**Hand-over after the visit: push-in plug connector, G3/8 port to 10 mm push-in fittings**

The customer builds pick-and-place heads and wants to plug 10 mm push-in elbows, tees and reducers straight onto valves, cylinders and manifolds, turned to any direction. Today they fit a stud connector and a cut piece of tube, which is slow and leaves two places to leak. They need one plug connector: one end screws into the port, the other plugs into the push-in fitting. Volume is 50,000 a year.

**Fixed by the neighbours**
- Port: G3/8 parallel thread, 12.5 mm deep, with a flat seat 23 mm across. The thread's mouth is 16.7 to 16.9 mm at the seat. Some ports are aluminium.
- Push-in fittings: made for 10 ±0.05 mm tube to ISO 14743, with sockets 14 to 22 mm deep. The release tool needs 3 mm of clear length beside the socket.
- Tightening: 9 Nm ±20%. The port instructions allow up to 25 Nm, and the connector must not yield at that.

**Duty**
- Compressed air to 20 bar, vacuum to -0.95 bar, 0 to 150 °C.
- Water to 6 bar and 50 °C.
- A sideways tug of 100 N at the plug-in end.
- Clear passage of at least 7 mm, the bore of their tube.

**Limits**
- Mass 32 g at most, since the connectors ride on moving heads.
- The connector alone may stand no more than 40 mm above the port's seat, to pass under a guard.
- Must turn within a 25 mm circle, because ports sit close together.

**Fitting**
- Ordinary workshop hand tools.
- No tape or paste, and no loose pieces for the fitter to forget.

**Price**
- Factory cost of 1.50 euros or less. They buy these in bags of ten and compare prices.

The designer's answer:

**What the two ends ask for**

Nothing here has to move. The push-in fitting already has the grip, the seal and the release, so my plug-in end only has to behave like a very good piece of tube. The port end has to hold and to seal, and a parallel thread does only the first.

At 20 bar, pressure pushes the 10 mm end out of its socket with 78.5 mm² × 2 MPa = 157 N. That is small, and so is the tug. Tightening is the hard case. With friction of 0.15 at thread and seat, 25 Nm gives a pull of 25,000 / (0.21 + 1.34 + 1.48) = about 8.3 kN, where the three terms in millimetres are the thread's pitch, its friction and the friction under the seat. At 9 Nm the pull is about 3 kN.

**One piece or two**

I could press a tube stub into a screwed hexagon. That wastes less bar, but it adds a leak path, a joint that must hold 157 N, and a second piece to make and gauge. With 1.50 euros to spend, I make stem, hexagon, collar and stud in one.

The material follows from the pull. Any neck that fits inside this thread and leaves a 7 mm passage sees more than 60 MPa, which rules out a moulded plastic at 150 °C. Stainless steel would carry it easily but cuts slowly, and 1.50 euros buys little machining time. I choose free-cutting brass C360, nickel plated for the water and for the socket's teeth.

**Turning it with a spanner**

An internal hexagon would save height. A key that passes an 8 mm bore can only be 6 mm across flats, though, since a 7 mm key measures 8.1 over its corners. Its socket would choke the passage to 6 mm, and I need 7. The guard's 40 mm leaves room for an outside hexagon, so I use one 6 mm long.

It is 21 mm across flats. A 20 mm bar would leave a land of only 39.3 mm² outside the seal recess I describe below. At 25 Nm that land would see over 210 MPa, and the brass is guaranteed to stand only 170. A 22 mm bar adds another 2 g, which breaks the mass limit, and even with corners rounded to 1.5 mm it sweeps 24.9 of the 25 mm allowed. At 21 mm, with rounded corners, the part sweeps 23.8 mm.

**The stem**

The deepest socket takes 22 mm, the release tool 3 mm, and a root fillet of R1 another 1 mm. That makes 26 mm, and I take 26.5. The tip has a 0.4 mm chamfer so that it spreads the socket's teeth and seal without cutting the rubber. Two grooves, 0.1 mm deep and 0.6 mm wide, run round the stem, 3.7 mm from the tip and 1.9 mm from the hexagon.

The bore is 8 mm, a stock drill, and leaves a 1 mm wall, or 0.9 mm under the grooves. Hoop stress there is 2 × (4.9² + 4²) / (4.9² − 4²) = 10 MPa at 20 bar. The tug bends the stem hardest at the groove near the hexagon: 100 N × 24.6 mm / 51.4 mm³ = 48 MPa. A 9 mm bore would nearly double that and leave 0.4 mm under the grooves, in a tube that has to stay round for a seal.

**Sealing on a narrow seat**

A loose sealing washer can be forgotten, and the brief forbids loose pieces. I put an O-ring in a recess in the collar's face, where the metal land round it meets the port and stops the squeeze. Torque then doesn't decide how flat the ring gets.

The trouble is the port's mouth, up to 16.9 mm. A ring sitting on the neck would hang mostly over the opening. The recess therefore has an inner wall of 15.6 mm, which stretches a 15 × 1.3 mm ring by 4% and holds it outward. This wall also supports the ring under vacuum; the outer wall, 18.6 mm, backs it under pressure.

Stretched, the cord is 1.28 mm thick. In a recess 1 mm deep it stands 0.28 mm proud, a squeeze of 22% against a flat face. I estimate 20 to 22% with the mouths we were given. The ring fills 68 of the recess's 80.6 mm³, or 84%, so it has somewhere to go. The rubber is FKM, because nitrile would harden at 150 °C.

The collar is 20.9 mm across, just inside the flats, so it turns cleanly from the bar. It is 1 mm long and keeps the hexagon's corners off the port.

**The stud and its neck**

The stud is 8.5 mm long and clears the floor of a 12.5 mm port by 4 mm. Its 45° lead chamfer runs down to 14.7 mm, below the thread's root, so it starts by hand. About 5.1 mm of full crest remains, 3.8 turns. Taking half the pitch cylinder as metal, the shear at 25 Nm is 8,300 / 128 = 65 MPa.

Between thread and collar is a 14.7 mm neck, where the threading tool runs out. A short cone leads from it up to 15.6 mm and guides the ring into its recess.

With an 8 mm bore all the way, the part would weigh about 36 g. I therefore drill 11 mm from the threaded end, 12.5 mm deep, which removes about 5 g. The neck keeps 74.7 mm²: 111 MPa of tension, and with 30 MPa of shear from the thread's torque, 123 MPa combined. The least yield I count on is 170 MPa. A 12 mm drill would bring the neck to about 160 MPa, which is too close.

**Making 50,000**

The body is sawn from drawn hexagon bar, so the flats need no milling. About three quarters of the bar becomes chips, which the mill buys back. Forging would save metal but needs dies, and a straight part still has to be turned at both ends.

The first chucking makes thread, collar face and recess together, so the seat is square to the thread. The recess's inner wall lies behind the thread's crests, so it needs a hooked grooving tool. The second chucking holds the flats and turns the stem, which sticks out only 2.65 diameters. Tumbling breaks the edges, then comes nickel. The thread is cut under size to allow for the plating.

Three places need tighter limits than the general tolerance: the stem at ±0.05 mm and Ra 0.8, the recess floor within 0.03 mm of its place from the collar's face, and the recess walls at ±0.05 mm.

The O-ring is bought. Assembly is one step: spread the ring over a cone on the thread, an 11% stretch at the crests, release it on the neck and push it into the recess. It can't fall off afterwards.

**Check against the brief**

- **Port fit:** met. The stud needs 7.5 mm of full thread, and the 20.9 mm collar lands inside the 23 mm seat. A port with a floor only 8 mm deep would not let it seat. Nor would a seat sunk more than 1 mm into the port's face, because the hexagon's corners sweep 23.8 mm and would meet its rim first. I must ask how deep the customer's seats are sunk; deeper ones need a longer collar and a shorter hexagon.
- **Push-in fit:** met on size, with 10 ±0.05 mm and 3.5 mm clear for the release tool at the deepest socket. Sealing is to be tested in each fitting, because the tip groove must not lie under the socket's seal; if it does, the groove has to move. The teeth's hold on the nickel against 157 N is to be tested too. The round stem lets the fitting turn to any direction.
- **9 Nm:** met. Even the lowest torque, 7.2 Nm, gives a preload of 2.4 kN, against 543 N of lift at 20 bar on the 18.6 mm circle.
- **25 Nm without yielding:** met at a friction of 0.15, though well-oiled threads would pull harder and are still to be tested. At 0.10 the pull is 12 kN and the neck sees 169 MPa, which leaves no margin, so I need bar with a higher guaranteed yield before release. At 0.15 neck and thread hold, and the collar's land of 71.4 mm² sees 8,300 / 71.4 = 116 MPa. Half-hard bar usually yields near 300 MPa, yet the guaranteed least is 170. The land will also mark an aluminium port, outside the sealing line. That comes from fitting the seal inside a 21 mm hexagon, and it stays open: unless the customer agrees to the marks, the land must grow, with mass saved elsewhere.
- **20 bar, vacuum, and water at 6 bar and 50 °C:** strength met, 10 MPa in the stem against 170; tightness to be tested, since I estimate that the squeeze runs from 12 to 28% at the ends of all tolerances. Ports countersunk wider than about 17.2 mm would drop the squeeze below 15%, so this seal suits only the mouths stated.
- **0 to 150 °C:** to be tested. The thickest cord in the smallest recess, hot, more than fills it, so some rubber must bulge into the port's mouth. If it gets nipped there, or the 12% squeeze leaks, the cord needs closer limits.
- **100 N tug:** met, 48 MPa, or 54 together with the 157 N pull at 20 bar. The groove's notch at most doubles that to 108, below the yield of 170.
- **Passage:** met, 8 mm for the 7 needed.
- **Mass:** met, 31 g of the 32 allowed.
- **Height above the seat:** met, 33.5 mm under the guard's 40.
- **Turning circle:** met for the connector itself, 23.8 mm in a 25 mm circle. A spanner's head sweeps more, so access between close ports is to be tested. I need the port spacing first: no 21 mm spanner fits within 25 mm, and ports that close would need a smaller hexagon and a new seal.
- **Hand tools, no tape, no loose pieces:** met, with a 21 mm spanner where it has room, and a captive ring.
- **1.50 euros:** not costed. One brass piece from hexagon bar and one bought ring serve it. Bar less returned chips, machining, plating, ring and assembly must be priced before release.

design.py (build123d, millimetres) builds the pieces and their assembly, and ends with product, the parts list, where each made piece names the folder of its shop programs. Its other words: bodies: what moves as one, the first standing still; joins: how the copies of a body hold; order: each copy with the way it comes from, and how far; stands: false if it is held, hung or bolted down; mounted: what a wall, door or bench holds; part_of: the larger machine; yearly: how many are made in a year; spec: the ratings, loads, sizes and flows of such a product; tolerances: datums, sizes and fits that matter, by piece.

FILE: design.py
import math

from build123d import *


# Body: z = 0 is the collar's face, which seats on the port, and the stem points to +z
COLLAR_D = 20.9  # lands on the flat seat of a G3/8 port, ISO 1179-1, and so sets the O-ring's squeeze
COLLAR_L = 1

HEX_AF = 21  # leaves the collar's land enough for a tightening torque of 25 Nm
HEX_L = 6
HEX_CORNER_R = 1.5  # made as a narrow turned land with tumbled edges, within 0.06 of this radius
HEX_EDGE_R = 0.2  # tumbled
HEX_FACE_D = 20.7
HEX_CHAMFER_ANGLE = 25  # from the front face

STEM_D = 10  # tube end for a push-in connector 10, ISO 14743
STEM_L = 26.5
ROOT_R = 1
TIP_CHAMFER = 0.4
GROOVE_R = 0.5
GROOVE_DEPTH = 0.1
GROOVE_FROM_TIP = 3.7
GROOVE_FROM_HEX = 1.9

THREAD_D = 16.66  # G3/8 A, ISO 228-1
THREAD_PITCH = 1.337
STUD_L = 8.5  # with its lead chamfer it needs 7.5 of full thread in the port
NECK_D = 14.7  # thread relief
NECK_L = 1.4

BORE_D = 8
MOUTH_CHAMFER = 0.1
COUNTERBORE_D = 11  # leaves the neck wall enough for a tightening torque of 25 Nm
COUNTERBORE_CHAMFER = 0.3
COUNTERBORE_L = 12.5
DRILL_POINT = 118

# O-ring in a recess of the collar. The recess's inner wall stretches it by 4% and holds it out on the port's seat.
# The recess is wider than the cord, and takes the whole ring when it is squeezed.
ORING_BORE = 15
ORING_CORD = 1.3
RECESS_INNER_D = 15.6
RECESS_OUTER_D = 18.6  # backs the ring against the pressure
RECESS_DEPTH = 1

HEX_FRONT_Z = COLLAR_L + HEX_L
TIP_Z = HEX_FRONT_Z + STEM_L
GROOVE_ZS = (TIP_Z - GROOVE_FROM_TIP, HEX_FRONT_Z + GROOVE_FROM_HEX)
THREAD_CHAMFER = (THREAD_D - NECK_D) / 2
LEAD_IN = (RECESS_INNER_D - NECK_D) / 2
BAR_D = HEX_AF / math.cos(math.radians(30))  # across sharp corners
CORNER_D = 2 * ((HEX_AF / 2 - HEX_CORNER_R) / math.cos(math.radians(30)) + HEX_CORNER_R)
POINT_SLOPE = 0.5 / math.tan(math.radians(DRILL_POINT / 2))  # length of a drill's point per mm of diameter
CONE_Z = COUNTERBORE_L - STUD_L
FITTED_CORD = ORING_CORD * math.sqrt((ORING_BORE + ORING_CORD) / (RECESS_INNER_D + ORING_CORD))  # thinned by its stretch


def make_body():
    with BuildPart() as body:
        # Hexagon: a turned disc, chamfered toward the stem, within six flats with round corners and edges
        with BuildSketch(Plane.XY.offset(COLLAR_L)):
            Circle(BAR_D / 2)
        extrude(amount=HEX_L)
        front = body.faces().sort_by(Axis.Z)[-1]
        chamfer(front.edges(), (BAR_D - HEX_FACE_D) / 2, angle=HEX_CHAMFER_ANGLE, reference=front)
        with BuildSketch(Plane.XY.offset(COLLAR_L)) as hexagon:
            RegularPolygon(HEX_AF / 2, 6, major_radius=False)
            fillet(hexagon.vertices(), HEX_CORNER_R)
        extrude(amount=HEX_L, mode=Mode.INTERSECT)
        rim = body.faces().filter_by(GeomType.CONE).edges().filter_by(GeomType.BSPLINE)
        fillet(body.faces().sort_by(Axis.Z)[0].edges() + rim, HEX_EDGE_R)

        # Stem with its root fillet, lead-in and two grooves
        with BuildSketch(Plane.XY.offset(HEX_FRONT_Z)):
            Circle(STEM_D / 2)
        extrude(amount=STEM_L)
        fillet(body.faces().filter_by(Plane.XY).sort_by(Axis.Z)[1].inner_wires().edges(), ROOT_R)
        chamfer(body.edges().sort_by(Axis.Z)[-1], TIP_CHAMFER)
        with Locations(*[(0, 0, z) for z in GROOVE_ZS]):
            Torus(STEM_D / 2 - GROOVE_DEPTH + GROOVE_R, GROOVE_R, mode=Mode.SUBTRACT)

        # Collar with the O-ring's recess
        with BuildSketch():
            Circle(COLLAR_D / 2)
        extrude(amount=COLLAR_L + HEX_EDGE_R)
        with BuildSketch():
            Circle(RECESS_OUTER_D / 2)
            Circle(RECESS_INNER_D / 2, mode=Mode.SUBTRACT)
        extrude(amount=RECESS_DEPTH, mode=Mode.SUBTRACT)

        # Neck with a cone that leads the O-ring into its recess, and the thread with a chamfer at each end
        with BuildSketch(Plane.XZ):
            Polygon((0, 0), (0, -STUD_L), (NECK_D / 2, -STUD_L), (NECK_D / 2, -LEAD_IN), (RECESS_INNER_D / 2, 0), align=None)
            with Locations((NECK_D / 2, -(STUD_L + NECK_L) / 2)):
                Trapezoid(STUD_L - NECK_L, THREAD_CHAMFER, 45, rotation=-90, align=(Align.CENTER, Align.MIN))
        revolve(axis=Axis.Z)

        # Through bore, drilled wider from the threaded end
        with BuildSketch(Plane.XZ):
            Polygon((0, -STUD_L), (COUNTERBORE_D / 2, -STUD_L), (COUNTERBORE_D / 2, CONE_Z),
                    (BORE_D / 2, CONE_Z + (COUNTERBORE_D - BORE_D) * POINT_SLOPE), (BORE_D / 2, TIP_Z), (0, TIP_Z), align=None)
        revolve(axis=Axis.Z, mode=Mode.SUBTRACT)
        chamfer(body.faces().sort_by(Axis.Z)[0].inner_wires().edges(), COUNTERBORE_CHAMFER)
        chamfer(body.faces().sort_by(Axis.Z)[-1].inner_wires().edges(), MOUTH_CHAMFER)
    return body.part


def make_o_ring():
    with BuildPart() as ring:
        Torus((RECESS_INNER_D + FITTED_CORD) / 2, FITTED_CORD / 2)
    return ring.part


AXIS_Z = CORNER_D / 2
BODY_AT = Location(Plane((0, 0, AXIS_Z), x_dir=(0, 0, 1), z_dir=(0, -1, 0)))

if __name__ == "__main__":
    assembly = Compound(children=[
        BODY_AT * make_body(),  # Body-1
        BODY_AT * Location((0, 0, RECESS_DEPTH - FITTED_CORD / 2)) * make_o_ring(),  # O-ring-1
    ])

product = {
    "name": "Plug-in stem adapter, G3/8 to 10 mm",
    "yearly": 50000,
    "pieces": {
        "Body": {"folder": "body", "material": "brass C360", "finish": "nickel",
                 "threads": [{"male": True, "d": THREAD_D, "pitch": THREAD_PITCH, "from": [0, 0, -NECK_L], "to": [0, 0, -STUD_L]}]},
        "O-ring": {"bought": f"ORING {ORING_BORE}x{ORING_CORD}", "material": "rubber FKM", "finish": "dark grey rubber"},  # 75 Shore A
    },
    "bodies": {"adapter": ["Body-1", "O-ring-1"]},
    "joins": [["O-ring-1", "Body-1", "snap"]],  # it springs in behind the crests and grips the recess's inner wall
    "order": [{"put": ["Body-1"]},
              {"put": ["O-ring-1"], "from": [0, 1, 0], "travel": STUD_L + 2}],  # stretched over a cone on the thread
    "stands": False,
    "mounted": ["Body-1"],
    "part_of": "pneumatic valve, cylinder or manifold",
    "tolerances": {"Body": {"general": "ISO 2768-mK", "features": [
        {"at": [STEM_D / 2, 0, HEX_FRONT_Z + STEM_L / 2], "size": [-0.05, 0.05], "ra": 0.8},  # the socket grips and seals here
        {"at": [(RECESS_INNER_D + RECESS_OUTER_D) / 4, 0, RECESS_DEPTH], "place": 0.03, "ra": 0.8},  # from the collar's face: it sets the squeeze
        *[{"at": [d / 2, 0, RECESS_DEPTH / 2], "size": [-0.05, 0.05]} for d in (RECESS_INNER_D, RECESS_OUTER_D)]]}},  # the walls set the fill
    "spec": {
        "size": [HEX_AF, TIP_Z + STUD_L, CORNER_D],
        "grams": 31,
        "mates": [["Body-1", "G3/8 male"], ["Body-1", "tube 10"]],
        "loads": [{"in": "Body-1", "bar": 20},
                  {"on": "Body-1", "newtons": 8300, "way": [0, 1, 0], "at": [0, STUD_L / 2, AXIS_Z]},  # the thread's pull at 25 Nm; 9 Nm is nominal
                  {"on": "Body-1", "newtons": 157, "way": [0, -1, 0], "at": [0, -TIP_Z, AXIS_Z]},  # the socket's pull at 20 bar
                  {"on": "Body-1", "newtons": 100, "way": [0, 0, -1], "at": [0, -TIP_Z, AXIS_Z]}],  # a tug on the tube
        "flows": [{"of": "air", "bar": 20, "in": [0, STUD_L - 1, AXIS_Z], "out": [0, 1 - TIP_Z, AXIS_Z], "bore": 8}],
    },
}
